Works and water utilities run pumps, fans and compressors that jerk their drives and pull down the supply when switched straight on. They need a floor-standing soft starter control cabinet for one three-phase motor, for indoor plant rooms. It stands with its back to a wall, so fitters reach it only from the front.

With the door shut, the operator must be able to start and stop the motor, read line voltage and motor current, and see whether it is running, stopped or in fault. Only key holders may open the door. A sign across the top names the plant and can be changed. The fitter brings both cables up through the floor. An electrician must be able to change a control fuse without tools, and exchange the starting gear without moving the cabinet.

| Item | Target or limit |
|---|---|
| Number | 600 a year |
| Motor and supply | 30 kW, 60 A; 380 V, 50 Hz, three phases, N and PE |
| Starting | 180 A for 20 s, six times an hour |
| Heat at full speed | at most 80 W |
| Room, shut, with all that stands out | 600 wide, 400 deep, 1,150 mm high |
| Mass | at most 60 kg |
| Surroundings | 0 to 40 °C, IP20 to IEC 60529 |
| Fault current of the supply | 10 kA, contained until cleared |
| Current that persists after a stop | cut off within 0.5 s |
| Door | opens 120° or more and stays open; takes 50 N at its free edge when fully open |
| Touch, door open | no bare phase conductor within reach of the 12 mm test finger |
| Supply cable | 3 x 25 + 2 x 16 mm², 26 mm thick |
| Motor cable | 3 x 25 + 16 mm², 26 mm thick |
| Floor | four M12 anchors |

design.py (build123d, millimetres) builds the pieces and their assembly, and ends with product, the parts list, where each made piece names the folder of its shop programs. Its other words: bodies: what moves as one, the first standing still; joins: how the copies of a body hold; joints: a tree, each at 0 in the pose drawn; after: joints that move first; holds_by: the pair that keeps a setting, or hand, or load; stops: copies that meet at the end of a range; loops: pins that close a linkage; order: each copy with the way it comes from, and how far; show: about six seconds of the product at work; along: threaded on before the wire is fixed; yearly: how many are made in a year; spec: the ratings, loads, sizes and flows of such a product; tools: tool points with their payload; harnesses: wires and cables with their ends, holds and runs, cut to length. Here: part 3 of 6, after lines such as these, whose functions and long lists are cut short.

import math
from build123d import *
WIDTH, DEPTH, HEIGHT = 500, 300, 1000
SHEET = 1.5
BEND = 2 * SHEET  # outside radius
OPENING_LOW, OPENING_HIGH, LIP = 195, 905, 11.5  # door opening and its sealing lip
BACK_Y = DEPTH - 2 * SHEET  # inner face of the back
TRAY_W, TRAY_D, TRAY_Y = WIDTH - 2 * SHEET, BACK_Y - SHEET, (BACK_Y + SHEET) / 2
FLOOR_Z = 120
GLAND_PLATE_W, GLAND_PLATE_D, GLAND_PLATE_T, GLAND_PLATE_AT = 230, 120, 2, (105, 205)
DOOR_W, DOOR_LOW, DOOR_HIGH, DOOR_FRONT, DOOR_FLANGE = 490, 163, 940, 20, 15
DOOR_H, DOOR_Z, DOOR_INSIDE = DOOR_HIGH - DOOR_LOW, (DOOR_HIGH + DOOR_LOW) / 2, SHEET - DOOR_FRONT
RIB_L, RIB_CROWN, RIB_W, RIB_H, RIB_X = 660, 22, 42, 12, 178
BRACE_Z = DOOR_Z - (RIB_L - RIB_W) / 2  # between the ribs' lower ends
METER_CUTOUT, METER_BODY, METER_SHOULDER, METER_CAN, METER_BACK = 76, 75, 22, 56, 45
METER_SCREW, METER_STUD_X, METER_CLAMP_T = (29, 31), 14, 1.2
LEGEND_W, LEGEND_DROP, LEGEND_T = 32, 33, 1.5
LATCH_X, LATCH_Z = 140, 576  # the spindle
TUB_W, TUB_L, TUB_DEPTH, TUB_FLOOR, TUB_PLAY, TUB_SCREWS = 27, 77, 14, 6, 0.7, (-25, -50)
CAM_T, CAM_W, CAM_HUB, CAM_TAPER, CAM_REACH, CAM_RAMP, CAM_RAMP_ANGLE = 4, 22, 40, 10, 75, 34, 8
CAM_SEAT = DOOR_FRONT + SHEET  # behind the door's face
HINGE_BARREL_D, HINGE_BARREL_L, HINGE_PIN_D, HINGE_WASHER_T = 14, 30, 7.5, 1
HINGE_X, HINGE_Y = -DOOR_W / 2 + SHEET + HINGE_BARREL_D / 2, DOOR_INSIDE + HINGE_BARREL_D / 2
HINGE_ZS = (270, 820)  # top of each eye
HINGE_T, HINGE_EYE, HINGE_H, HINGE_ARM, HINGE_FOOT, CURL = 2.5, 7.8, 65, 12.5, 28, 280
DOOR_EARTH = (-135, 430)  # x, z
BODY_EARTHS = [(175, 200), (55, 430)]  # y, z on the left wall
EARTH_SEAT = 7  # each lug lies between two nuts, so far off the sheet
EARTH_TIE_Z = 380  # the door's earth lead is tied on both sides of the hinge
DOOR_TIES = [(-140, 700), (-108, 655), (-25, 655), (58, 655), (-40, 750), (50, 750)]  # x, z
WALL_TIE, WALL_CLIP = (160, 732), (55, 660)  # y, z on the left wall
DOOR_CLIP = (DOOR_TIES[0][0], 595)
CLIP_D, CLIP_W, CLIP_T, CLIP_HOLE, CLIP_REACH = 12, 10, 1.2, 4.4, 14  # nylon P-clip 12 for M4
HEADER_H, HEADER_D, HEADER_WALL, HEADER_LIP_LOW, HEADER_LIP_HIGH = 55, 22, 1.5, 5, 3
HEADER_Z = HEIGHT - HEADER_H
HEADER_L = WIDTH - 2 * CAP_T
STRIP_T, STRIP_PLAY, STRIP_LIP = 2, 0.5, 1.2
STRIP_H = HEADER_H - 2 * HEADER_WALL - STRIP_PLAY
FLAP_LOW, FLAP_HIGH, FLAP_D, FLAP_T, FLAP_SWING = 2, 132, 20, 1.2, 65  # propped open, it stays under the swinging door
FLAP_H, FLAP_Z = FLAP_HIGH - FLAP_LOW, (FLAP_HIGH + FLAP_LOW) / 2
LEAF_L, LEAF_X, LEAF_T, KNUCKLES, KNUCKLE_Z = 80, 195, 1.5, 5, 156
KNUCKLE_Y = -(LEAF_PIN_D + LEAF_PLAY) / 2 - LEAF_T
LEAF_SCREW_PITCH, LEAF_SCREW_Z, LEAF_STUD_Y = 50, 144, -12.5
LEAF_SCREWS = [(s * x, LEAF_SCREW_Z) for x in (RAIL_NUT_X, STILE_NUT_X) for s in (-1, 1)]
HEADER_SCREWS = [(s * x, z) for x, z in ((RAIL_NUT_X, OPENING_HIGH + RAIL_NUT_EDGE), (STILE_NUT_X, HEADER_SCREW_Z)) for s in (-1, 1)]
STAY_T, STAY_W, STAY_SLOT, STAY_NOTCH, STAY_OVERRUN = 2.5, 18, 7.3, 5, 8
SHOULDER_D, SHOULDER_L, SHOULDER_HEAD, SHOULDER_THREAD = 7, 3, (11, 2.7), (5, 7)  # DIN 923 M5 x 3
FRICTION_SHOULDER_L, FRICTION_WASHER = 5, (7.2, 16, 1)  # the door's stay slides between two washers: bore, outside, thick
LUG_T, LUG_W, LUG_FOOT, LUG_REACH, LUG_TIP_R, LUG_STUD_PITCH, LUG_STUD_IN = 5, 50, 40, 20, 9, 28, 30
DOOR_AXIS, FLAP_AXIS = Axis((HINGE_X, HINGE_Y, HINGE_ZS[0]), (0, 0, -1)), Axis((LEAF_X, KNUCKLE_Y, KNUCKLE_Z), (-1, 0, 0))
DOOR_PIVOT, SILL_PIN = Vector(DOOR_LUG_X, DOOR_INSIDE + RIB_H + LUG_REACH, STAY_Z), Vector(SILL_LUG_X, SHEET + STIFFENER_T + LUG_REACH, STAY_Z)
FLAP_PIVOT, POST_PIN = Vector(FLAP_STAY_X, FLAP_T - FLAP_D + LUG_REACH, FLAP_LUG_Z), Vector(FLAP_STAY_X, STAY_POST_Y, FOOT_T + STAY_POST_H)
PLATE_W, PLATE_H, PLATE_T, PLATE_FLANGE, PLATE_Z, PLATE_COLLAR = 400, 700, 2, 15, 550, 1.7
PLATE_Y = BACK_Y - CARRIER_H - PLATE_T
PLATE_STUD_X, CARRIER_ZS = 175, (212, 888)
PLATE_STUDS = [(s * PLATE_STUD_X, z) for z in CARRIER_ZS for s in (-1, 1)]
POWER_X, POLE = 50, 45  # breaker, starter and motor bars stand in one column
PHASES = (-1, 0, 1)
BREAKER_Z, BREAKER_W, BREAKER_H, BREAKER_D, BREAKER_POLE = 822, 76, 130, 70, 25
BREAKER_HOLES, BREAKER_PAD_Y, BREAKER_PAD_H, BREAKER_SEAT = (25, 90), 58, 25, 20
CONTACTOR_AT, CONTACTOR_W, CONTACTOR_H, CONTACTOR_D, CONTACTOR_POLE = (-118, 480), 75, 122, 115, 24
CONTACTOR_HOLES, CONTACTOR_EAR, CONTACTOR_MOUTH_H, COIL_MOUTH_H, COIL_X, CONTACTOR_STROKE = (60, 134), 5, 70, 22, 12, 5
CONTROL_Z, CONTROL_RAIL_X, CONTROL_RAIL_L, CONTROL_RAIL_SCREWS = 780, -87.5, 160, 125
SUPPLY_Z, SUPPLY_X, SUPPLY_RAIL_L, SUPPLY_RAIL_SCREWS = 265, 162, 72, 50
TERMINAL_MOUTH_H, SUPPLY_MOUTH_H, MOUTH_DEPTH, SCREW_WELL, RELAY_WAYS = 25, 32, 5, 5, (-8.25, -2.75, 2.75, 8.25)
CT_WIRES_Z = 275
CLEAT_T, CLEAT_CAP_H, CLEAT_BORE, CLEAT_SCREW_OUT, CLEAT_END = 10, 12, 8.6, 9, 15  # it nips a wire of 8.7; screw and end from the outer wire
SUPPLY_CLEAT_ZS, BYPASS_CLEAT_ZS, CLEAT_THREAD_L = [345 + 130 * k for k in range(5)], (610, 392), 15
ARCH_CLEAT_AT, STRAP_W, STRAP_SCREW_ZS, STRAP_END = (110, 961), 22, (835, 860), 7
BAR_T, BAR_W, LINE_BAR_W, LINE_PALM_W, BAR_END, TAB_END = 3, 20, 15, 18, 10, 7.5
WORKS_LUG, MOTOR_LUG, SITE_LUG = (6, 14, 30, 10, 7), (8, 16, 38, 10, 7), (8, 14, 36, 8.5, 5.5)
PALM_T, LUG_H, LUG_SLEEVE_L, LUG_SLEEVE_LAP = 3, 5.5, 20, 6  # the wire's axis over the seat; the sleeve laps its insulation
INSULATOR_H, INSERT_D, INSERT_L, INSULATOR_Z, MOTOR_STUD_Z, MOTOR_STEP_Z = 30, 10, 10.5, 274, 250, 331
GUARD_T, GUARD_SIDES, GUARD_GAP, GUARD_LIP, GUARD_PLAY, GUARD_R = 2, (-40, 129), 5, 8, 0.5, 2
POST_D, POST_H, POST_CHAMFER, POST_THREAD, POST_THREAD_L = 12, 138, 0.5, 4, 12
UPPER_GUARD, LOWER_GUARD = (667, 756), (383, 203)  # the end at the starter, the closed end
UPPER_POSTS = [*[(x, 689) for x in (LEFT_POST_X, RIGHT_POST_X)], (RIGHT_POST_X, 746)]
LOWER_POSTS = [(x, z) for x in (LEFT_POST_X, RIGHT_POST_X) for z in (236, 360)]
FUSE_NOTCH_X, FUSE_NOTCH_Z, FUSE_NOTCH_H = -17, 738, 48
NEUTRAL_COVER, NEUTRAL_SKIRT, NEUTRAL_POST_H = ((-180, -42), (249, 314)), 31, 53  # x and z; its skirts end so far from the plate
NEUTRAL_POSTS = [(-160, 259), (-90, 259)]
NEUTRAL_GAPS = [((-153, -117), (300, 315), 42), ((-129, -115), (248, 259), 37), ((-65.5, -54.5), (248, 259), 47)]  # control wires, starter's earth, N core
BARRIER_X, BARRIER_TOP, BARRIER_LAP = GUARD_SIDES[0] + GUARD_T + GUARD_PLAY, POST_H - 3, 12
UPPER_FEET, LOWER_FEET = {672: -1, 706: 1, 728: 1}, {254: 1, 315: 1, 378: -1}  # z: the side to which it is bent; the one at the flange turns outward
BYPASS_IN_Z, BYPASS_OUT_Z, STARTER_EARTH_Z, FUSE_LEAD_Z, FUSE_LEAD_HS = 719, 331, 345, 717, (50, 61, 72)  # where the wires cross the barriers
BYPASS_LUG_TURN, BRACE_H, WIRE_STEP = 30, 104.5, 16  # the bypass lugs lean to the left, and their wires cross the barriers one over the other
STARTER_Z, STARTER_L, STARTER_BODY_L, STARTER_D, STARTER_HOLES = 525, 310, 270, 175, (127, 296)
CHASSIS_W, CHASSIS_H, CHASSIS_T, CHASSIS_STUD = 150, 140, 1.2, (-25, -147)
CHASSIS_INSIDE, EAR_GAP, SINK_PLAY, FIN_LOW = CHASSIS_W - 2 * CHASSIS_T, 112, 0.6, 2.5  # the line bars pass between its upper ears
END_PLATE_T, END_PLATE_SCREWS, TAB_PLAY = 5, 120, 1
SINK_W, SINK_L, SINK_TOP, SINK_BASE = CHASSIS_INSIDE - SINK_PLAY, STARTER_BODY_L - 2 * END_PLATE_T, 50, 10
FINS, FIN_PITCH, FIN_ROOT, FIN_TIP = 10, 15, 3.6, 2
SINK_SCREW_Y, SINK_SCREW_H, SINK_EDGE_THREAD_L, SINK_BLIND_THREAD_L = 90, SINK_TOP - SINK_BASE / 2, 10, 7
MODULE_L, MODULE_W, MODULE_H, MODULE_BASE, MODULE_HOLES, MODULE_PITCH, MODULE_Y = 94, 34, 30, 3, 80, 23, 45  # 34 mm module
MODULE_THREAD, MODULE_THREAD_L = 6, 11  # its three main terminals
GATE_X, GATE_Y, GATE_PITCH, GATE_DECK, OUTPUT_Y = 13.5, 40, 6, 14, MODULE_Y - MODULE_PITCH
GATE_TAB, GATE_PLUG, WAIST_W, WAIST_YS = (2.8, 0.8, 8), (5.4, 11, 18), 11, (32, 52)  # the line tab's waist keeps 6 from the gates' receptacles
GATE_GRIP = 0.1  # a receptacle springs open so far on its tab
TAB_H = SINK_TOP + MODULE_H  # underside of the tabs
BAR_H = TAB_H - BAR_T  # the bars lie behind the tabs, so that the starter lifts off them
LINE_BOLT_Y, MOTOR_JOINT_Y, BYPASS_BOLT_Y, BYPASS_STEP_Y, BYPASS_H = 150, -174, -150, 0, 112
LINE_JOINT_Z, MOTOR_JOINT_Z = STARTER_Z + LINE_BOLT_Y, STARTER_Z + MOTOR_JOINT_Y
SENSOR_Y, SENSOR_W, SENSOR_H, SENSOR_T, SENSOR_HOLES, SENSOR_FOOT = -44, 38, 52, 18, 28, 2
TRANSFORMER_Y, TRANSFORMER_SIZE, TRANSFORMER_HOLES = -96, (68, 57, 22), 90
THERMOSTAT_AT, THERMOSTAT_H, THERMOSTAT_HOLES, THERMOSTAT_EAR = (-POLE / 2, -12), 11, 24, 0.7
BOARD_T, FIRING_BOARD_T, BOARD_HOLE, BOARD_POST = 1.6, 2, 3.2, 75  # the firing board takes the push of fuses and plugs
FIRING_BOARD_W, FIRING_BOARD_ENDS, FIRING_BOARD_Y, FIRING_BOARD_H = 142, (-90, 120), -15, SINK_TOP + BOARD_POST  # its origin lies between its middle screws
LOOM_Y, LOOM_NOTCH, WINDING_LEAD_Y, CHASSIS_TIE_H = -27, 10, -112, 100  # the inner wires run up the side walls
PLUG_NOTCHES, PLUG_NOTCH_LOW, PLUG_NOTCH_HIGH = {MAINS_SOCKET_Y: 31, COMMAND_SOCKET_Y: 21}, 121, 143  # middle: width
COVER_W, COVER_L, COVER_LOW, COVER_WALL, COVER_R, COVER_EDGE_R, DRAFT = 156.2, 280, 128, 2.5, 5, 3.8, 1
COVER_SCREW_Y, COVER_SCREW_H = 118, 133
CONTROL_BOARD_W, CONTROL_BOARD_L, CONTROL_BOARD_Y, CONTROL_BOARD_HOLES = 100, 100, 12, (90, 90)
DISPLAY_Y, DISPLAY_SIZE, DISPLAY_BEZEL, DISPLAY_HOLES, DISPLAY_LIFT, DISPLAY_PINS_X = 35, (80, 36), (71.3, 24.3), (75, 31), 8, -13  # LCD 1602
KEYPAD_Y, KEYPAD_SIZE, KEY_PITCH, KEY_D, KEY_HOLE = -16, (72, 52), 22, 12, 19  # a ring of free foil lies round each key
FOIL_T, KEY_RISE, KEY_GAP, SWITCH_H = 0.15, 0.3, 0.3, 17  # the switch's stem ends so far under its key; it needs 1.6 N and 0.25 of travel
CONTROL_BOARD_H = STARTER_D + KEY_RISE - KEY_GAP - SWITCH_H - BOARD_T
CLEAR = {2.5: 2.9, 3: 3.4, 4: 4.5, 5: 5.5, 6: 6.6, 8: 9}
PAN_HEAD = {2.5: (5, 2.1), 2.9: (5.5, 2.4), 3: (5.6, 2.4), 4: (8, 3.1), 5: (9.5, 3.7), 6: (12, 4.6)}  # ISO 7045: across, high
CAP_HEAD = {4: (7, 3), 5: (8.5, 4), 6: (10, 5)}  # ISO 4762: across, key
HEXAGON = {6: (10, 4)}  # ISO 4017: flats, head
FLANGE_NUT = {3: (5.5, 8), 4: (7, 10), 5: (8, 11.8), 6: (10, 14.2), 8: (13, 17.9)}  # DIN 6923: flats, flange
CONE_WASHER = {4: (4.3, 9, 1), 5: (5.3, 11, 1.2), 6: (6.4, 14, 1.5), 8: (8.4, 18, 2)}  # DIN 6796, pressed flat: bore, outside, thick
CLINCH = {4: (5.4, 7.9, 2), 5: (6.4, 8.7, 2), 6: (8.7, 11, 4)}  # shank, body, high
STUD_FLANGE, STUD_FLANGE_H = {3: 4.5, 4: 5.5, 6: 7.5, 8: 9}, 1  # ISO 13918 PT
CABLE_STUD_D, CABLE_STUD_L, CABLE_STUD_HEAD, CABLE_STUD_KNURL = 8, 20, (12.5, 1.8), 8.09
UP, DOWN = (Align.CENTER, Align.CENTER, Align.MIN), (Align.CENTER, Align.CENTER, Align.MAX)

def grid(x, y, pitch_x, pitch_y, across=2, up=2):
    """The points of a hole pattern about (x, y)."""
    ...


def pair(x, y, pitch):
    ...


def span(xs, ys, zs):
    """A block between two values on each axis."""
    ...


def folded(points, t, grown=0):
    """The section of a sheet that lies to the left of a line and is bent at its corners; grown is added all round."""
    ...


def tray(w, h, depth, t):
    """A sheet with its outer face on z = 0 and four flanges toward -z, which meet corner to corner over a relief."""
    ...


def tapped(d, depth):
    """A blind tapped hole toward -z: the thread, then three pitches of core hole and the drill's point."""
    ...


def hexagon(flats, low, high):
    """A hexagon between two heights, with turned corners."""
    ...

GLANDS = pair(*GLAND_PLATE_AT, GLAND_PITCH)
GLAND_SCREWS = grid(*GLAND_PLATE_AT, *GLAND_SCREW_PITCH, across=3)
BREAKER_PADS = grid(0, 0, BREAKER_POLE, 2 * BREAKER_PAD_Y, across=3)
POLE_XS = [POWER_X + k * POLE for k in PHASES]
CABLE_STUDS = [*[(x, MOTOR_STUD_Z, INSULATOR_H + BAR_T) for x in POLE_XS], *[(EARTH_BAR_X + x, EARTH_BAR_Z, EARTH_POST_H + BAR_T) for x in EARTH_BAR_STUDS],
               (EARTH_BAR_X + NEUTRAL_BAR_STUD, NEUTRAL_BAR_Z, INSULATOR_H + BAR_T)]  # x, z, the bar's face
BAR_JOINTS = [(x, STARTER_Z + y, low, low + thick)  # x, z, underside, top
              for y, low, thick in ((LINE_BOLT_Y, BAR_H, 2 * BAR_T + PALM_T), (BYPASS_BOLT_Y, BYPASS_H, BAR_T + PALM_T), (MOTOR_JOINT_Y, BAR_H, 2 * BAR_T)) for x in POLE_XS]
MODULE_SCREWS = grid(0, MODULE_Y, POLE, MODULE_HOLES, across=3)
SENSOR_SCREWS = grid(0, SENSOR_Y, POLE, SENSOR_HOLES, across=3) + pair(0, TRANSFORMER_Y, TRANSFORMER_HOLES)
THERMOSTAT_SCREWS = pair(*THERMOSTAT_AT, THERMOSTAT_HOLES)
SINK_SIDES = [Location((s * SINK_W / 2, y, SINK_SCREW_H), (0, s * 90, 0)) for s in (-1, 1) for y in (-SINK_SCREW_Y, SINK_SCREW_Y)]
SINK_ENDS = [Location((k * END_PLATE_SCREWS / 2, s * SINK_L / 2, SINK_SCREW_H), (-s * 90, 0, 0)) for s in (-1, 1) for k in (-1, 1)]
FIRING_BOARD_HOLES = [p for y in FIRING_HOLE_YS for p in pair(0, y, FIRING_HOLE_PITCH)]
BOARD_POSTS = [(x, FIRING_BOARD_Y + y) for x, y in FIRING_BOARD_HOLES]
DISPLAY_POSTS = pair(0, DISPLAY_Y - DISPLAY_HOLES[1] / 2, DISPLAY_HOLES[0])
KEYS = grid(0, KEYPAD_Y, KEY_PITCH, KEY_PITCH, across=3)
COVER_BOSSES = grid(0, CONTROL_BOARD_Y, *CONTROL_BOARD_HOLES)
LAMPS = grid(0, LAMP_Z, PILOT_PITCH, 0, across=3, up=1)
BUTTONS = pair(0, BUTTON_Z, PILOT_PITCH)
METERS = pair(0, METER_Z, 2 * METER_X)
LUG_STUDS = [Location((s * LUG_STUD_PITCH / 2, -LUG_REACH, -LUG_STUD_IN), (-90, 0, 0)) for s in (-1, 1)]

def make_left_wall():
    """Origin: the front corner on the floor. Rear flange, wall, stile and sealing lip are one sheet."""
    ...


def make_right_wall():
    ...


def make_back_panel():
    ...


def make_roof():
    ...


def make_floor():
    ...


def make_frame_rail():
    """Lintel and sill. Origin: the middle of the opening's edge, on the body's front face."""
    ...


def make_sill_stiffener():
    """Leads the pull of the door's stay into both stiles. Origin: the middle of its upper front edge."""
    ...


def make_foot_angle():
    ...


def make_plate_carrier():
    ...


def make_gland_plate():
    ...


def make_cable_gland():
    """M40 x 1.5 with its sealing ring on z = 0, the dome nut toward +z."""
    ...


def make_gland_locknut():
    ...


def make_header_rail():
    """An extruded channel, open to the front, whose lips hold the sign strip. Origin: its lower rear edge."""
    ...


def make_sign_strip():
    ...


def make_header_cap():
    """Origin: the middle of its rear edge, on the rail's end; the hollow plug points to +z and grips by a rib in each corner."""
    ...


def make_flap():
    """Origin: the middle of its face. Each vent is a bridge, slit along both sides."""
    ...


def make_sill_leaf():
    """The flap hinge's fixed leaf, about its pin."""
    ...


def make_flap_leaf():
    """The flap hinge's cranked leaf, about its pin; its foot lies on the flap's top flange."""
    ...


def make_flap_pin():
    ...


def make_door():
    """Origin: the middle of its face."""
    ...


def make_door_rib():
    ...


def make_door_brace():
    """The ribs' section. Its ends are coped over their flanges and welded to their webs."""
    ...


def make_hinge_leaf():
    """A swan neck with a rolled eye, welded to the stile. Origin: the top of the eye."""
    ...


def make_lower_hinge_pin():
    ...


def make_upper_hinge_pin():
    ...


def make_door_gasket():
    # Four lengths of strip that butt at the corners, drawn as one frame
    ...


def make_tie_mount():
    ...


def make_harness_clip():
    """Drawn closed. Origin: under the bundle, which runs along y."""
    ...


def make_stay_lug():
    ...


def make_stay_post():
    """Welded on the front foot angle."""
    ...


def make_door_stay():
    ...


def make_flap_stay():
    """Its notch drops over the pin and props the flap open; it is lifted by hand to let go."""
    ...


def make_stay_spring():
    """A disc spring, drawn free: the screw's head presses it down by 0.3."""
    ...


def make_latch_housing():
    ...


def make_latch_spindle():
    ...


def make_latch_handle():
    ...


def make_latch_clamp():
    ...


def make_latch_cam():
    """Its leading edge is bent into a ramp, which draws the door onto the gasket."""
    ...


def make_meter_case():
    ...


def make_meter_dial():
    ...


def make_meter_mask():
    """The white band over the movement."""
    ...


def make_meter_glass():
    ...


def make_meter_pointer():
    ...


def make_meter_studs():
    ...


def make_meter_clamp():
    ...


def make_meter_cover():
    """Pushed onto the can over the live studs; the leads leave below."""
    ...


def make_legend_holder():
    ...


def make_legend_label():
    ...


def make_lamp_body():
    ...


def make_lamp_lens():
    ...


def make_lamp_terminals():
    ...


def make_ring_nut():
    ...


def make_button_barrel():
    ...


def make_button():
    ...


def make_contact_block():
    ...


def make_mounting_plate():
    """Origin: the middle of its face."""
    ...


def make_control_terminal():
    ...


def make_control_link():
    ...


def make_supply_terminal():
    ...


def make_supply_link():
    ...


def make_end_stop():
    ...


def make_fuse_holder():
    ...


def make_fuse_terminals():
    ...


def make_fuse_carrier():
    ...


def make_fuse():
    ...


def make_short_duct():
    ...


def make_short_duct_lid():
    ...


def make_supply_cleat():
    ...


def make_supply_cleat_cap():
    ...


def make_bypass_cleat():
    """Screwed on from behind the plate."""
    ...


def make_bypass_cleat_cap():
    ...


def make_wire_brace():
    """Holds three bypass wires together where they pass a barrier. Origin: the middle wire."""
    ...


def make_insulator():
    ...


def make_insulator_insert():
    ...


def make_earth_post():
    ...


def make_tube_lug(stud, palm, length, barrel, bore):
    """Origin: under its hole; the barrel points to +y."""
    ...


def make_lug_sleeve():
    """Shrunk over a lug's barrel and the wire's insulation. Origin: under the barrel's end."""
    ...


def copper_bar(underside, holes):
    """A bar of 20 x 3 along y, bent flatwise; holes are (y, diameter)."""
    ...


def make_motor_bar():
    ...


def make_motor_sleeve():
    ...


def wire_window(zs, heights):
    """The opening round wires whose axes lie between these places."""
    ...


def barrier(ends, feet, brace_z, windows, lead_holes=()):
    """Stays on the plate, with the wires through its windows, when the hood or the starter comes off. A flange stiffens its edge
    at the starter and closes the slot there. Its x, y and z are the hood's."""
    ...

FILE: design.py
def make_upper_barrier():
    return barrier(UPPER_GUARD, UPPER_FEET, BYPASS_IN_Z, [((FUSE_NOTCH_Z, CONTROL_Z), (0, FUSE_NOTCH_H))], [(FUSE_LEAD_Z, h) for h in FUSE_LEAD_HS[1:]])


def make_lower_barrier():
    return barrier(LOWER_GUARD, LOWER_FEET, BYPASS_OUT_Z, [wire_window([z], [GUARD_GAP]) for z in (CT_WIRES_Z, STARTER_EARTH_Z)])


def make_neutral_cover():
    """A tray over the neutral bar and its lug, notched for the wires. Its x, y and z are the mounting plate's x, z and height."""
    (left, right), (low, high) = NEUTRAL_COVER
    top = NEUTRAL_POST_H + GUARD_T
    with BuildPart() as cover:
        with Locations(((left + right) / 2, (low + high) / 2, top)):
            add(tray(right - left, high - low, top - NEUTRAL_SKIRT, GUARD_T))
        add([span(xs, zs, (0, height)) for xs, zs, height in NEUTRAL_GAPS], mode=Mode.SUBTRACT)
        fillet([e for e in cover.edges().filter_by(Plane.XY) if math.isclose(e.length, GUARD_T) and e.center().Z < NEUTRAL_POST_H - 2 * GUARD_T], GUARD_R)
        with Locations(NEUTRAL_POSTS):
            Hole(CLEAR[4] / 2)
    return cover.part


def insulating_post(height):
    with BuildPart() as post:
        Cylinder(POST_D / 2, height, align=UP)
        chamfer(post.edges().filter_by(GeomType.CIRCLE), POST_CHAMFER)
        with Locations(Location((0, 0, height)), Rot(180, 0, 0)):
            add(tapped(POST_THREAD, POST_THREAD_L), mode=Mode.SUBTRACT)
    return post.part


def make_guard_post():
    return insulating_post(POST_H)


def make_neutral_post():
    return insulating_post(NEUTRAL_POST_H)


# ================================================================ Soft starter unit

def make_starter_chassis():
    half, flat = CHASSIS_W / 2, CHASSIS_W - 4 * CHASSIS_T
    with BuildPart() as chassis:
        extrude(Plane.XZ * folded([(-half, CHASSIS_H), (-half, 0), (half, 0), (half, CHASSIS_H)], CHASSIS_T), STARTER_BODY_L / 2, both=True)
        with BuildSketch() as base:
            Rectangle(flat, STARTER_L)
            with Locations((0, STARTER_L / 2)):
                RectangleRounded(EAR_GAP, STARTER_L - STARTER_BODY_L, 3, mode=Mode.SUBTRACT)
            fillet([v for k in (0, -1) for v in base.vertices().group_by(Axis.Y)[k]], 4)
        extrude(amount=CHASSIS_T)
        with GridLocations(*STARTER_HOLES, 2, 2):
            Hole(CLEAR[6] / 2)
        with Locations(CHASSIS_STUD):
            Hole(2.5)
        with BuildSketch(Plane.YZ):
            with Locations(pair(0, SINK_SCREW_H, 2 * SINK_SCREW_Y)):
                Circle(CLEAR[4] / 2)
            with Locations(pair(0, COVER_SCREW_H, 2 * COVER_SCREW_Y)):
                Circle(CLINCH[4][0] / 2)
        extrude(amount=half, both=True, mode=Mode.SUBTRACT)
        with BuildSketch(Plane.YZ):  # the control plugs come in from the left
            for y, width in PLUG_NOTCHES.items():
                with Locations((y, CHASSIS_H)):
                    RectangleRounded(width, 2 * (CHASSIS_H - PLUG_NOTCH_LOW), 2)
        extrude(amount=-half, mode=Mode.SUBTRACT)
    return chassis.part


def sink_section(stock=0):
    """The extruded section; stock is left on the face and the two edges that are milled."""
    root = SINK_TOP - SINK_BASE
    with BuildSketch() as section:
        with Locations((0, root)):
            Rectangle(SINK_W + 2 * stock, SINK_BASE + stock, align=(Align.CENTER, Align.MIN))
        with GridLocations(FIN_PITCH, 0, FINS, 1):
            Polygon((-FIN_TIP / 2, FIN_LOW), (FIN_TIP / 2, FIN_LOW), (FIN_ROOT / 2, root), (-FIN_ROOT / 2, root), align=None)
        fillet([v for v in section.vertices().group_by(Axis.Y)[1] if abs(v.X) < SINK_W / 2 - 1], 2)
    return section.sketch


def make_heat_sink():
    """An extrusion whose fins stand toward the plate and form a chimney with the chassis."""
    with BuildPart() as sink:
        extrude(Plane.XZ * sink_section(), SINK_L / 2, both=True)
        with Locations([(x, y, SINK_TOP) for x, y in MODULE_SCREWS]):
            Hole(3, SINK_BASE)  # tapped M6 for the 34 mm modules
        with Locations([(x, y, SINK_TOP) for x, y in SENSOR_SCREWS]):
            Hole(1.5, SINK_BASE)  # tapped M3, through between the fins
        with Locations([(x, y, SINK_TOP) for x, y in BOARD_POSTS + THERMOSTAT_SCREWS]):
            add(tapped(3, SINK_BLIND_THREAD_L), mode=Mode.SUBTRACT)
        with Locations(*SINK_SIDES, *SINK_ENDS):
            add(tapped(4, SINK_EDGE_THREAD_L), mode=Mode.SUBTRACT)
    return sink.part


def make_thyristor_base():
    with BuildPart() as base:
        with BuildSketch():
            RectangleRounded(MODULE_W, MODULE_L, 2)
        extrude(amount=MODULE_BASE)
        with GridLocations(0, MODULE_HOLES, 1, 2):
            Hole(3.2)
    return base.part


def make_thyristor_case():
    with BuildPart() as case:
        with Locations((0, 0, MODULE_BASE)):
            Box(MODULE_W - 1, 64, MODULE_H - MODULE_BASE - 1, align=UP)
            with Locations(pair(0, 38, 2 * GATE_X)):  # the gate tabs' decks
                Box(6, 16, GATE_DECK - MODULE_BASE, align=UP)
        with Locations((0, 0, MODULE_H)):
            with GridLocations(0, MODULE_PITCH, 1, 3):
                Hole(MODULE_THREAD / 2, MODULE_THREAD_L)
            with GridLocations(0, MODULE_PITCH, 1, 2):  # creepage grooves
                Box(MODULE_W, 3, 10, mode=Mode.SUBTRACT)
    return case.part


def make_thyristor_terminals():
    with BuildPart() as terminals:
        with Locations([(0, k * MODULE_PITCH, MODULE_H) for k in (-1, 0, 1)]):
            Box(17, 13, 1, align=DOWN)
            Hole(MODULE_THREAD / 2)
        with Locations([(x, y, GATE_DECK) for x, y in grid(0, GATE_Y, 2 * GATE_X, GATE_PITCH)]):  # gate and cathode of each thyristor
            Box(*GATE_TAB, align=UP)
    return terminals.part


def make_gate_plug():
    """An insulating housing round the two receptacles of a gate lead."""
    with BuildPart() as plug:
        Box(*GATE_PLUG, align=UP)
        with GridLocations(0, GATE_PITCH, 1, 2):
            Box(GATE_TAB[0], GATE_TAB[1] - GATE_GRIP, GATE_TAB[2], align=UP, mode=Mode.SUBTRACT)
    return plug.part


def make_line_tab():
    """Joins the middle and the upper terminal, which makes the module an antiparallel pair. Origin: the module's middle terminal."""
    bolt, (low, high), cut = LINE_BOLT_Y - MODULE_Y, WAIST_YS, (BAR_W - WAIST_W) / 2
    with BuildPart() as tab:
        add(copper_bar([(-TAB_END, 0), (bolt + BAR_END, 0)], [(0, CLEAR[MODULE_THREAD]), (MODULE_PITCH, CLEAR[MODULE_THREAD]), (bolt, CLEAR[6])]))
        with BuildSketch():
            Polygon((BAR_W / 2, low - cut), (BAR_W / 2, high + cut), (WAIST_W / 2, high), (WAIST_W / 2, low), align=None)
            mirror(about=Plane.YZ)
        extrude(amount=BAR_T, mode=Mode.SUBTRACT)
    return tab.part


def make_motor_tab():
    """Origin: the module's output terminal."""
    bolt = MOTOR_JOINT_Y - OUTPUT_Y
    return copper_bar([(bolt - BAR_END, 0), (TAB_END, 0)], [(0, CLEAR[MODULE_THREAD]), (bolt, CLEAR[6])])


def make_bypass_tab():
    """Lies on the motor tab ahead of the current sensor, so that the bypass current is measured too."""
    bolt, step, rise = BYPASS_BOLT_Y - OUTPUT_Y, BYPASS_STEP_Y - OUTPUT_Y, BYPASS_H - TAB_H - BAR_T
    return copper_bar([(bolt - BAR_END, rise), (step, rise), (step, 0), (TAB_END, 0)], [(0, CLEAR[MODULE_THREAD]), (bolt, CLINCH[6][0])])


def end_plate(tab_heights):
    """Closes an end of the starter and steadies the tabs; y is the height over the mounting plate."""
    low = SINK_TOP - SINK_BASE - 1
    with BuildPart() as plate:
        with BuildSketch():
            with Locations((0, low)):
                Rectangle(SINK_W - TAB_PLAY, CHASSIS_H - low, align=(Align.CENTER, Align.MIN))
            with Locations([(k * POLE, h + BAR_T / 2) for k in PHASES for h in tab_heights]):
                SlotCenterToCenter(BAR_W, BAR_T + TAB_PLAY, mode=Mode.SUBTRACT)
            if BYPASS_H in tab_heights:  # it passes over the bypass tabs' clinch nuts
                with Locations([(k * POLE, BYPASS_H - 1) for k in PHASES]):
                    RectangleRounded(CLINCH[6][1] + 2 * TAB_PLAY, 2 * CLINCH[6][2], 2, mode=Mode.SUBTRACT)
            with Locations(pair(0, SINK_SCREW_H, END_PLATE_SCREWS)):
                Circle(CLEAR[4] / 2, mode=Mode.SUBTRACT)
        extrude(amount=END_PLATE_T)
    return plate.part


def make_line_end_plate():
    return end_plate([TAB_H])


def make_motor_end_plate():
    return end_plate([TAB_H, BYPASS_H])


def make_current_sensor():
    with BuildPart() as case:
        Box(SENSOR_W, SENSOR_T, SENSOR_H, align=UP)
        fillet(case.edges().filter_by(Axis.Y).group_by(Axis.Z)[-1], 14)
        Box(12, SENSOR_HOLES + 8, SENSOR_FOOT, align=UP)
        with Locations((0, 0, MODULE_H + BAR_T / 2)):
            Box(BAR_W + 1, SENSOR_T, BAR_T + 3, mode=Mode.SUBTRACT)
        with GridLocations(0, SENSOR_HOLES, 1, 2):
            Hole(CLEAR[3] / 2)
    return case.part


def make_control_transformer():
    with BuildPart() as case:
        Box(*TRANSFORMER_SIZE, align=UP)
        fillet(case.edges().group_by(Axis.Z)[-1], 2)
        Box(TRANSFORMER_HOLES + 8, 14, SENSOR_FOOT, align=UP)
        with Locations(pair(0, 0, TRANSFORMER_HOLES)):
            Hole(CLEAR[3] / 2)
    return case.part


def make_thermostat():
    with BuildPart() as switch:
        Cylinder(8.5, 2, align=UP)
        Cylinder(7.5, THERMOSTAT_H, align=UP)
        with BuildSketch():
            SlotOverall(THERMOSTAT_HOLES + 8, 8)
        extrude(amount=THERMOSTAT_EAR)
        with Locations(pair(0, 0, THERMOSTAT_HOLES)):
            Hole(CLEAR[3] / 2)
    return switch.part


def make_board_post():
    with BuildPart() as post:
        add(hexagon(5.5, 0, BOARD_POST))
        Cylinder(1.5, 6, align=DOWN)
        with Locations((0, 0, BOARD_POST)):
            Hole(1.5, 6)
    return post.part


def make_firing_board():
    """Pulse transformers, snubbers, mains sensing, supply and the three output relays. The sensors' loom comes up through the notch."""
    low, high = FIRING_BOARD_ENDS
    with BuildPart() as board:
        with BuildSketch():
            with Locations((0, (low + high) / 2)):
                RectangleRounded(FIRING_BOARD_W, high - low, 2)
            with Locations((FIRING_BOARD_W / 2, LOOM_Y - FIRING_BOARD_Y)):
                RectangleRounded(2 * LOOM_NOTCH, LOOM_NOTCH, 2, mode=Mode.SUBTRACT)
        extrude(amount=FIRING_BOARD_T)
        with Locations(FIRING_BOARD_HOLES):
            Hole(BOARD_HOLE / 2)
    return board.part


def make_control_board():
    """The processor, with display and six keys."""
    with BuildPart() as board:
        with BuildSketch():
            RectangleRounded(CONTROL_BOARD_W, CONTROL_BOARD_L, 2)
        extrude(amount=BOARD_T)
        with GridLocations(*CONTROL_BOARD_HOLES, 2, 2):
            Hole(BOARD_HOLE / 2)
        with Locations([(x, y - CONTROL_BOARD_Y) for x, y in DISPLAY_POSTS]):
            Hole(CLEAR[2.5] / 2)
    return board.part


def cover_outside():
    """The cover as a solid body."""
    with BuildPart() as body:
        with BuildSketch(Plane.XY.offset(COVER_LOW)):
            RectangleRounded(COVER_W, COVER_L, COVER_R)
        extrude(amount=STARTER_D - COVER_LOW, taper=DRAFT)
        fillet(body.edges().group_by(Axis.Z)[-1], COVER_EDGE_R)
    return body.part


def cover_room():
    """The cover's hollow."""
    with BuildPart() as room:
        with BuildSketch(Plane.XY.offset(COVER_LOW)):
            RectangleRounded(COVER_W - 2 * COVER_WALL, COVER_L - 2 * COVER_WALL, COVER_R - COVER_WALL)
        extrude(amount=STARTER_D - COVER_WALL - COVER_LOW, taper=DRAFT)
        fillet(room.edges().group_by(Axis.Z)[-1], COVER_EDGE_R - COVER_WALL)
    return room.part


def cover_openings():
    """The display's window and the key holes."""
    with BuildPart() as openings:
        with BuildSketch(Plane.XY.offset(STARTER_D)):
            with Locations((0, DISPLAY_Y)):
                RectangleRounded(*(size + 1 for size in DISPLAY_BEZEL), 0.8)
            with Locations(KEYS):
                Circle(KEY_HOLE / 2)
        extrude(amount=-COVER_WALL, taper=DRAFT)
    return openings.part


def cover_screw_holes(side, reach):
    """The two screw holes in one side of the cover."""
    with BuildPart() as holes:
        with BuildSketch(Plane.YZ):
            with Locations(pair(0, COVER_SCREW_H, 2 * COVER_SCREW_Y)):
                Circle(CLEAR[4] / 2)
        extrude(amount=side * reach)
    return holes.part


def make_starter_cover():
    """Moulded, open toward the plate."""
    ceiling, seat = STARTER_D - COVER_WALL, CONTROL_BOARD_H + BOARD_T
    with BuildPart() as cover:
        add(cover_outside())
        add(cover_room(), mode=Mode.SUBTRACT)
        with Locations([(x, y, seat) for x, y in COVER_BOSSES]):
            Cone(2.9, 3.05, ceiling - seat, align=UP)
            fillet(cover.edges(Select.LAST).filter_by(GeomType.CIRCLE).group_by(Axis.Z)[-1], 0.7)
            Cone(1.2, 1.05, ceiling - seat, align=UP, mode=Mode.SUBTRACT)
            fillet(cover.edges(Select.LAST).filter_by(GeomType.CIRCLE).group_by(Axis.Z)[-1], 0.7)
        add(cover_openings(), mode=Mode.SUBTRACT)
        with BuildSketch(Plane.YZ) as notches:  # over the control plugs
            for y, width in PLUG_NOTCHES.items():
                with Locations((y, COVER_LOW)):
                    Trapezoid(width, PLUG_NOTCH_HIGH - COVER_LOW, 85, align=(Align.CENTER, Align.MIN))
            fillet(notches.vertices().group_by(Axis.Y)[-1], 1.5)
        extrude(amount=-COVER_W, mode=Mode.SUBTRACT)
        add([cover_screw_holes(side, COVER_W) for side in (-1, 1)], mode=Mode.SUBTRACT)
    return cover.part


def make_display():
    """LCD module 1602 on its pin row; z = 0 on the control board."""
    with BuildPart() as display:
        with Locations((DISPLAY_PINS_X, DISPLAY_HOLES[1] / 2)):
            Box(40.6, 2.5, DISPLAY_LIFT, align=UP)
        with Locations((0, 0, DISPLAY_LIFT)):
            Box(*DISPLAY_SIZE, BOARD_T, align=UP)
            Box(*DISPLAY_BEZEL, 9.2, align=UP)
            with Locations((0, 0, 9.2)):
                Box(64.5, 16, 1, mode=Mode.SUBTRACT)
            with GridLocations(*DISPLAY_HOLES, 2, 2):
                Hole(CLEAR[2.5] / 2)
    return display.part


def make_display_post():
    with BuildPart() as post:
        add(hexagon(5, 0, DISPLAY_LIFT))
        Hole(1.25)
    return post.part


def make_keypad():
    """A foil whose embossed keys lie over the control board's switches. It has no adhesive over the cover's holes."""
    with BuildPart() as keypad:
        with BuildSketch():
            RectangleRounded(*KEYPAD_SIZE, 3)
        extrude(amount=FOIL_T)
        with GridLocations(KEY_PITCH, KEY_PITCH, 3, 2):
            with Locations((0, 0, FOIL_T)):
                Cone(KEY_D / 2, KEY_D / 2 - 3 * KEY_RISE, KEY_RISE, align=UP)
            Cone(KEY_D / 2, KEY_D / 2 - 3 * KEY_RISE, KEY_RISE, align=UP, mode=Mode.SUBTRACT)
    return keypad.part


# ================================================================ Fasteners

def shank(d, length):
    with BuildPart() as part:
        Cylinder(d / 2, length, align=DOWN)
        chamfer(part.edges().sort_by(Axis.Z)[0], min(0.12 * d, 0.6))
    return part.part


def make_pan_screw(d, length):
    across, high = PAN_HEAD[d]
    with BuildPart() as screw:
        Cylinder(across / 2, high, align=UP)
        fillet(screw.edges().sort_by(Axis.Z)[-1], high / 2)
        add(shank(d, length))
        with Locations((0, 0, high)):
            with PolarLocations(0, 2, angular_range=180):
                Box(0.9 * d, 0.2 * d, high, mode=Mode.SUBTRACT)
    return screw.part


def make_cap_screw(d, length):
    across, key = CAP_HEAD[d]
    with BuildPart() as screw:
        Cylinder(across / 2, d, align=UP)
        add(shank(d, length))
        with BuildSketch(Plane.XY.offset(d)):
            RegularPolygon(key / 2, 6, major_radius=False)
        extrude(amount=-0.55 * d, mode=Mode.SUBTRACT)
    return screw.part


def make_hex_bolt(d, length):
    with BuildPart() as bolt:
        add(hexagon(HEXAGON[d][0], 0, HEXAGON[d][1]))
        add(shank(d, length))
    return bolt.part


def make_flange_nut(d):
    flats, flange = FLANGE_NUT[d]
    with BuildPart() as nut:
        Cylinder(flange / 2, 1.2, align=UP)
        add(hexagon(flats, 0, d))
        Hole(d / 2)
    return nut.part


def make_washer(bore, outside, thick):
    with BuildPart() as washer:
        Cylinder(outside / 2, thick, align=UP)
        Hole(bore / 2)
    return washer.part


def make_clinch_nut(d):
    pilot, body, high = CLINCH[d]
    with BuildPart() as nut:
        Cylinder(body / 2, high, align=UP)
        Cylinder(pilot / 2, 0.9, align=DOWN)
        Hole(d / 2)
    return nut.part


def make_stud(d, length):
    """A weld stud has a flange; the M5 clinch stud has none."""
    with BuildPart() as stud:
        add(shank(d, length), rotation=(180, 0, 0))
        if d in STUD_FLANGE:
            Cylinder(STUD_FLANGE[d] / 2, STUD_FLANGE_H, align=UP)
    return stud.part


def make_cable_stud():
    with BuildPart() as stud:
        add(shank(CABLE_STUD_D, CABLE_STUD_L), rotation=(180, 0, 0))
        Cylinder(CABLE_STUD_KNURL / 2, BAR_T - 0.2, align=UP)
        Cylinder(CABLE_STUD_HEAD[0] / 2, CABLE_STUD_HEAD[1], align=DOWN)
    return stud.part


def make_shoulder_screw(length):
    """Origin: the middle of its shoulder."""
    across, high = SHOULDER_HEAD
    with BuildPart() as screw:
        Cylinder(SHOULDER_D / 2, length)
        with Locations((0, 0, -length / 2)):
            add(shank(*SHOULDER_THREAD))
        with Locations((0, 0, length / 2)):
            Cylinder(across / 2, high, align=UP)
        fillet(screw.edges().sort_by(Axis.Z)[-1], 1)
        with Locations((0, 0, length / 2 + high)):
            Box(across, 1.2, high, mode=Mode.SUBTRACT)
    return screw.part


# ================================================================ Places

OVER, ON_EDGE, QUARTER, HALF = Rot(180, 0, 0), Rot(90, 0, 0), Rot(0, 0, 90), Rot(0, 0, 180)


def facing(x, y, z):
    """A piece's z points to the front and its y up."""
    return Location((x, y, z), (90, 0, 0))


def on_door(x, z, out=0):
    return facing(x, -DOOR_FRONT - out, z)


def on_plate(x, z, out=0):
    return facing(x, PLATE_Y - out, z)


def on_starter(x=0, y=0, out=0):
    return on_plate(POWER_X + x, STARTER_Z + y, out)


def on_wall(y, z, out=0):
    return Location((-WIDTH / 2 + SHEET + out, y, z), (0, 90, 0))


def on_stay(pivot, pin, axis):
    """A stay's x points from its pivot to its pin, and its z along the screws."""
    return Location(Plane(pivot, x_dir=pin - pivot, z_dir=-axis.direction))


def on_barrier(z):
    """The middle of a wire brace, on a barrier's outer face; its x points up and its y to the front."""
    return on_plate(BARRIER_X - CLEAT_T / 2, z, BRACE_H) * Plane.YZ.location


SUPPLY_LUGS = [on_plate(POWER_X + k * BREAKER_POLE, BREAKER_Z + BREAKER_PAD_Y, BREAKER_PAD_H) for k in PHASES]
BYPASS_LUGS = [on_plate(x, z, top - PALM_T) * Rot(0, 0, BYPASS_LUG_TURN if z > STARTER_Z else 180 - BYPASS_LUG_TURN) for x, z, _, top in BAR_JOINTS[:6]]
CABLE_LUGS = [on_plate(*p) * HALF for p in CABLE_STUDS]
SUPPLY_CLEATS = [*[on_plate(SUPPLY_X, z, SUPPLY_MOUTH_H) for z in SUPPLY_CLEAT_ZS], on_plate(*ARCH_CLEAT_AT, PLATE_T + SUPPLY_MOUTH_H) * QUARTER]
BYPASS_CLEATS = [on_plate(CONTACTOR_AT[0], z, CONTACTOR_MOUTH_H) for z in BYPASS_CLEAT_ZS]
BRACES = [on_barrier(z) for z in (BYPASS_IN_Z, BYPASS_OUT_Z)]


if __name__ == "__main__":
    pan = {size: make_pan_screw(*size) for size in ((2.5, 5), (2.9, 9.5), (3, 6), (3, 8), (4, 6), (4, 8), (4, 10), (4, 12), (4, 20), (4, 25),
                                                    (5, 8), (5, 10), (5, 12), (6, 10), (6, 12))}
    cap = {size: make_cap_screw(*size) for size in ((4, 50), (5, 25), (6, 12), (6, 14), (6, 16))}
    cable_stud, stay_screw, stay_lug = make_cable_stud(), make_shoulder_screw(SHOULDER_L), make_stay_lug()
    nut, cone = {d: make_flange_nut(d) for d in FLANGE_NUT}, {d: make_washer(*sizes) for d, sizes in CONE_WASHER.items()}
    clinch, bolt = {d: make_clinch_nut(d) for d in CLINCH}, make_hex_bolt(6, 16)
    stud = {d: make_stud(d, length) for d, length in ((3, 8), (4, 10), (5, 12), (6, 16), (8, 20))}
    frame_rail, foot_angle, carrier, rib = make_frame_rail(), make_foot_angle(), make_plate_carrier(), make_door_rib()

    hinge_leaf, hinge_washer, friction_washer = make_hinge_leaf(), make_washer(HINGE_EYE, HINGE_BARREL_D - 1, HINGE_WASHER_T), make_washer(*FRICTION_WASHER)
    sill_leaf, flap_leaf, flap_pin, header_cap = make_sill_leaf(), make_flap_leaf(), make_flap_pin(), make_header_cap()
    gland, locknut, tie_mount, clip = make_cable_gland(), make_gland_locknut(), make_tie_mount(), make_harness_clip()
    meter_case, dial, mask, glass = make_meter_case(), make_meter_dial(), make_meter_mask(), make_meter_glass()
    pointer, meter_studs, meter_clamp, meter_cover = make_meter_pointer(), make_meter_studs(), make_meter_clamp(), make_meter_cover()
    legend, label, ring_nut = make_legend_holder(), make_legend_label(), make_ring_nut()
    lamp_body, lens, lamp_terminals = make_lamp_body(), make_lamp_lens(), make_lamp_terminals()
    barrel, button, contact_block = make_button_barrel(), make_button(), make_contact_block()
    terminal, supply_terminal, end_stop = make_control_terminal(), make_supply_terminal(), make_end_stop()
    fuse_holder, fuse_terminals, fuse_carrier, fuse = make_fuse_holder(), make_fuse_terminals(), make_fuse_carrier(), make_fuse()
    short_duct, short_lid, wire_brace, gate_plug = make_short_duct(), make_short_duct_lid(), make_wire_brace(), make_gate_plug()
    supply_cleat, supply_cap, bypass_cleat, bypass_cap = make_supply_cleat(), make_supply_cleat_cap(), make_bypass_cleat(), make_bypass_cleat_cap()
    works_lug, motor_lug, site_lug, lug_sleeve = make_tube_lug(*WORKS_LUG), make_tube_lug(*MOTOR_LUG), make_tube_lug(*SITE_LUG), make_lug_sleeve()
    control_link, supply_link, insert = make_control_link(), make_supply_link(), make_insulator_insert()
    insulator, earth_post, motor_bar, guard_post = make_insulator(), make_earth_post(), make_motor_bar(), make_guard_post()
    module_base, module_case, module_terminals = make_thyristor_base(), make_thyristor_case(), make_thyristor_terminals()
    line_tab, motor_tab, bypass_tab, sensor = make_line_tab(), make_motor_tab(), make_bypass_tab(), make_current_sensor()
    board_post, display_post, motor_sleeve, neutral_post = make_board_post(), make_display_post(), make_motor_sleeve(), make_neutral_post()

    latch, breaker = on_door(LATCH_X, LATCH_Z), on_plate(POWER_X, BREAKER_Z)
    ammeter, voltmeter = (on_door(*p) for p in METERS)
    yellow, green, red, start, stop = pilots = [on_door(*p, LEGEND_T) for p in LAMPS + BUTTONS]
    posts, friction = UPPER_POSTS + LOWER_POSTS, STAY_T / 2 + FRICTION_WASHER[2]
    pads = [breaker * Pos(x, y, BREAKER_PAD_H + (BAR_T if y < 0 else PALM_T)) for x, y in BREAKER_PADS]
    lugs = [Pos(SILL_PIN) * Pos(0, 0, -friction), *[Location(*p) * Pos(0, 0, -SHOULDER_L / 2) for p in ((DOOR_PIVOT, (0, 180, 0)), (FLAP_PIVOT, (0, 90, 0)))]]
    line_1, line_2, line_3 = (on_plate(x, LINE_JOINT_Z, BAR_H) for x in POLE_XS)
    motor_1, motor_2, motor_3 = motor_bars = [on_plate(x, INSULATOR_Z, INSULATOR_H) for x in POLE_XS]
    clips = [p * Pos(0, 0, STUD_FLANGE_H) for p in (on_wall(*WALL_CLIP) * QUARTER, on_door(*DOOR_CLIP, -SHEET) * OVER)]
    washer_t = {d: sizes[2] for d, sizes in CONE_WASHER.items()}

    assembly = Compound(children=[
        Pos(-WIDTH / 2, 0, 0) * make_left_wall(),  # Left wall-1
        Pos(WIDTH / 2, 0, 0) * make_right_wall(),  # Right wall-1
        facing(0, BACK_Y, HEIGHT / 2) * make_back_panel(),  # Back panel-1
        Pos(0, TRAY_Y, HEIGHT) * make_roof(),  # Roof-1
        Pos(0, TRAY_Y, FLOOR_Z) * make_floor(),  # Floor-1
        Location((0, 0, OPENING_LOW), (0, 180, 0)) * frame_rail,  # Frame rail-1
        Pos(0, 0, OPENING_HIGH) * frame_rail,  # Frame rail-2
        Pos(0, SHEET, OPENING_LOW - BEND) * make_sill_stiffener(),  # Sill stiffener-1
        Pos(0, SHEET, 0) * foot_angle,  # Foot angle-1
        Pos(0, BACK_Y, 0) * HALF * foot_angle,  # Foot angle-2
        *[facing(0, BACK_Y, z) * carrier for z in CARRIER_ZS],  # Plate carrier
        *[on_plate(*p, -PLATE_T) * stud[8] for p in PLATE_STUDS],  # Plate stud
        *[facing(x, SHEET, z) * OVER * clinch[4] for x, z in LEAF_SCREWS + HEADER_SCREWS],  # Frame clinch nut
        *[Pos(*p, FLOOR_Z - SHEET) * OVER * clinch[5] for p in GLAND_SCREWS],  # Floor clinch nut
        *[Pos(HINGE_X, HINGE_Y, z) * hinge_leaf for z in HINGE_ZS],  # Hinge leaf
        *[Pos(HINGE_X, HINGE_Y, z) * hinge_washer for z in HINGE_ZS],  # Hinge washer
        *[on_wall(*p) * stud[6] for p in BODY_EARTHS],  # Earth stud
        *[on_wall(*p, STUD_FLANGE_H) * nut[6] for p in BODY_EARTHS],  # Earth seat nut
        *[on_wall(*p, EARTH_SEAT + 1) * nut[6] for p in BODY_EARTHS],  # Earth nut
        on_wall(*WALL_TIE) * tie_mount,  # Wall tie mount-1
        *[p * Pos(CLIP_REACH, 0, -STUD_FLANGE_H) * stud[4] for p in clips],  # Clip stud
        *[p * clip for p in clips],  # Harness clip
        *[p * Pos(CLIP_REACH, 0, 2 * CLIP_T) * nut[4] for p in clips],  # Clip nut
        on_wall(BODY_EARTHS[1][0], EARTH_TIE_Z) * tie_mount,  # Earth tie mount-1
        Pos(*GLAND_PLATE_AT, FLOOR_Z) * make_gland_plate(),  # Gland plate-1
        *[Pos(*p, FLOOR_Z + GLAND_PLATE_T) * pan[5, 8] for p in GLAND_SCREWS],  # Gland plate screw
        *[Pos(*p, FLOOR_Z) * OVER * gland for p in GLANDS],  # Cable gland
        *[Pos(*p, FLOOR_Z + GLAND_PLATE_T) * locknut for p in GLANDS],  # Gland locknut

        Pos(0, 0, HEADER_Z) * make_header_rail(),  # Header rail-1
        *[facing(x, -HEADER_WALL, z) * pan[4, 8] for x, z in HEADER_SCREWS],  # Header screw
        facing(0, -HEADER_D + STRIP_LIP, HEADER_Z + HEADER_WALL + STRIP_H / 2) * make_sign_strip(),  # Sign strip-1
        *[Location((s * HEADER_L / 2, 0, HEADER_Z + HEADER_H / 2), (0, -s * 90, 0)) * header_cap for s in (-1, 1)],  # Header cap

        facing(0, -FLAP_D, FLAP_Z) * make_flap(),  # Flap-1
        *[Pos(s * LEAF_X, KNUCKLE_Y, KNUCKLE_Z) * sill_leaf for s in (-1, 1)],  # Sill leaf
        *[Pos(s * LEAF_X, KNUCKLE_Y, KNUCKLE_Z) * flap_leaf for s in (-1, 1)],  # Flap leaf
        *[Pos(s * LEAF_X, KNUCKLE_Y, KNUCKLE_Z) * flap_pin for s in (-1, 1)],  # Flap pin
        *[facing(x, -LEAF_T, z) * pan[4, 8] for x, z in LEAF_SCREWS],  # Leaf screw
        *[Pos(x, LEAF_STUD_Y, FLAP_HIGH) * OVER * stud[3] for x, _ in LEAF_SCREWS],  # Leaf stud
        *[Pos(x, LEAF_STUD_Y, FLAP_HIGH - FLAP_T) * OVER * nut[3] for x, _ in LEAF_SCREWS],  # Leaf nut

        on_door(0, DOOR_Z) * make_door(),  # Door-1
        *[on_door(s * RIB_X, DOOR_Z, -SHEET) * OVER * rib for s in (-1, 1)],  # Door rib
        on_door(0, BRACE_Z, -SHEET) * OVER * make_door_brace(),  # Door brace-1
        Pos(HINGE_X, HINGE_Y, HINGE_ZS[0] + HINGE_WASHER_T) * make_lower_hinge_pin(),  # Lower hinge pin-1
        Pos(HINGE_X, HINGE_Y, HINGE_ZS[1] + HINGE_WASHER_T) * make_upper_hinge_pin(),  # Upper hinge pin-1
        on_door(0, (OPENING_LOW + OPENING_HIGH) / 2, -SHEET) * make_door_gasket(),  # Door gasket-1
        on_door(*DOOR_EARTH, -SHEET) * OVER * stud[6],  # Earth stud-3
        on_door(*DOOR_EARTH, -SHEET - STUD_FLANGE_H) * OVER * nut[6],  # Earth seat nut-3
        on_door(*DOOR_EARTH, -SHEET - EARTH_SEAT - 1) * OVER * nut[6],  # Earth nut-3
        *[on_door(*p, -SHEET) * OVER * tie_mount for p in DOOR_TIES],  # Door tie mount
        on_door(DOOR_EARTH[0], EARTH_TIE_Z, -SHEET) * OVER * tie_mount,  # Earth tie mount-2
        latch * make_latch_housing(),  # Latch housing-1
        latch * make_latch_spindle(),  # Latch spindle-1
        latch * make_latch_handle(),  # Latch handle-1
        latch * make_latch_clamp(),  # Latch clamp-1
        *[latch * Pos(0, y, -TUB_DEPTH - 1.2) * OVER * pan[4, 6] for y in TUB_SCREWS],  # Latch screw
        latch * Pos(0, 0, -CAM_SEAT) * make_latch_cam(),  # Latch cam-1
        latch * Pos(0, 0, -CAM_SEAT - CAM_T) * OVER * make_washer(5.3, 15, 1.2),  # Cam washer-1
        latch * Pos(0, 0, -CAM_SEAT - CAM_T - 1.2) * OVER * pan[5, 10],  # Cam screw-1
        ammeter * meter_case,  # Ammeter case-1
        ammeter * dial,  # Ammeter dial-1
        ammeter * mask,  # Ammeter mask-1
        ammeter * glass,  # Ammeter window-1
        ammeter * pointer,  # Ammeter pointer-1
        ammeter * meter_studs,  # Ammeter terminals-1
        voltmeter * meter_case,  # Voltmeter case-1
        voltmeter * dial,  # Voltmeter dial-1
        voltmeter * mask,  # Voltmeter mask-1
        voltmeter * glass,  # Voltmeter window-1
        voltmeter * pointer,  # Voltmeter pointer-1
        voltmeter * meter_studs,  # Voltmeter terminals-1
        *[m * turn * meter_clamp for m in (ammeter, voltmeter) for turn in (Pos(), HALF)],  # Meter clamp
        *[m * turn * Pos(*METER_SCREW, -METER_SHOULDER - METER_CLAMP_T) * OVER * pan[3, 8] for m in (ammeter, voltmeter) for turn in (Pos(), HALF)],  # Meter screw
        *[m * meter_cover for m in (ammeter, voltmeter)],  # Meter cover
        *[p * legend for p in pilots],  # Legend holder
        *[p * label for p in pilots],  # Legend label
        *[p * ring_nut for p in (start, stop)],  # Ring nut
        yellow * lamp_body,  # Fault lamp body-1
        yellow * lens,  # Fault lamp lens-1
        yellow * lamp_terminals,  # Fault lamp terminals-1
        yellow * ring_nut,  # Fault lamp nut-1
        green * lamp_body,  # Run lamp body-1
        green * lens,  # Run lamp lens-1
        green * lamp_terminals,  # Run lamp terminals-1
        green * ring_nut,  # Run lamp nut-1
        red * lamp_body,  # Stop lamp body-1
        red * lens,  # Stop lamp lens-1
        red * lamp_terminals,  # Stop lamp terminals-1
        red * ring_nut,  # Stop lamp nut-1
        start * barrel,  # Start barrel-1
        start * button,  # Start button-1
        start * contact_block,  # Start contact block-1
        stop * barrel,  # Stop barrel-1
        stop * button,  # Stop button-1
        stop * contact_block,  # Stop contact block-1

        *[p * stay_lug for p in lugs],  # Stay lug
        *[p * q * stud[6] for p in lugs for q in LUG_STUDS],  # Lug stud
        *[p * q * Pos(0, 0, LUG_T) * nut[6] for p in lugs for q in LUG_STUDS],  # Lug nut
        Location(POST_PIN, (90, -90, 0)) * Pos(0, 0, SHOULDER_L / 2 + LUG_T) * make_stay_post(),  # Stay post-1
        on_stay(DOOR_PIVOT, SILL_PIN, DOOR_AXIS) * make_door_stay(),  # Door stay-1
        on_stay(FLAP_PIVOT, POST_PIN, FLAP_AXIS) * make_flap_stay(),  # Flap stay-1
        Location(POST_PIN, (0, 90, 0)) * stay_screw,  # Stay screw-1
        lugs[1] * Pos(0, 0, SHOULDER_L / 2) * stay_screw,  # Stay screw-2
        lugs[2] * Pos(0, 0, SHOULDER_L / 2) * stay_screw,  # Stay screw-3
        *[Pos(SILL_PIN) * Pos(0, 0, z) * friction_washer for z in (-friction, STAY_T / 2)],  # Friction washer
        Pos(SILL_PIN) * Pos(0, 0, friction) * make_stay_spring(),  # Stay spring-1
        lugs[0] * Pos(0, 0, FRICTION_SHOULDER_L / 2) * make_shoulder_screw(FRICTION_SHOULDER_L),  # Friction screw-1

        on_plate(0, PLATE_Z) * make_mounting_plate(),  # Mounting plate-1
        *[on_plate(*p) * nut[8] for p in PLATE_STUDS],  # Plate nut
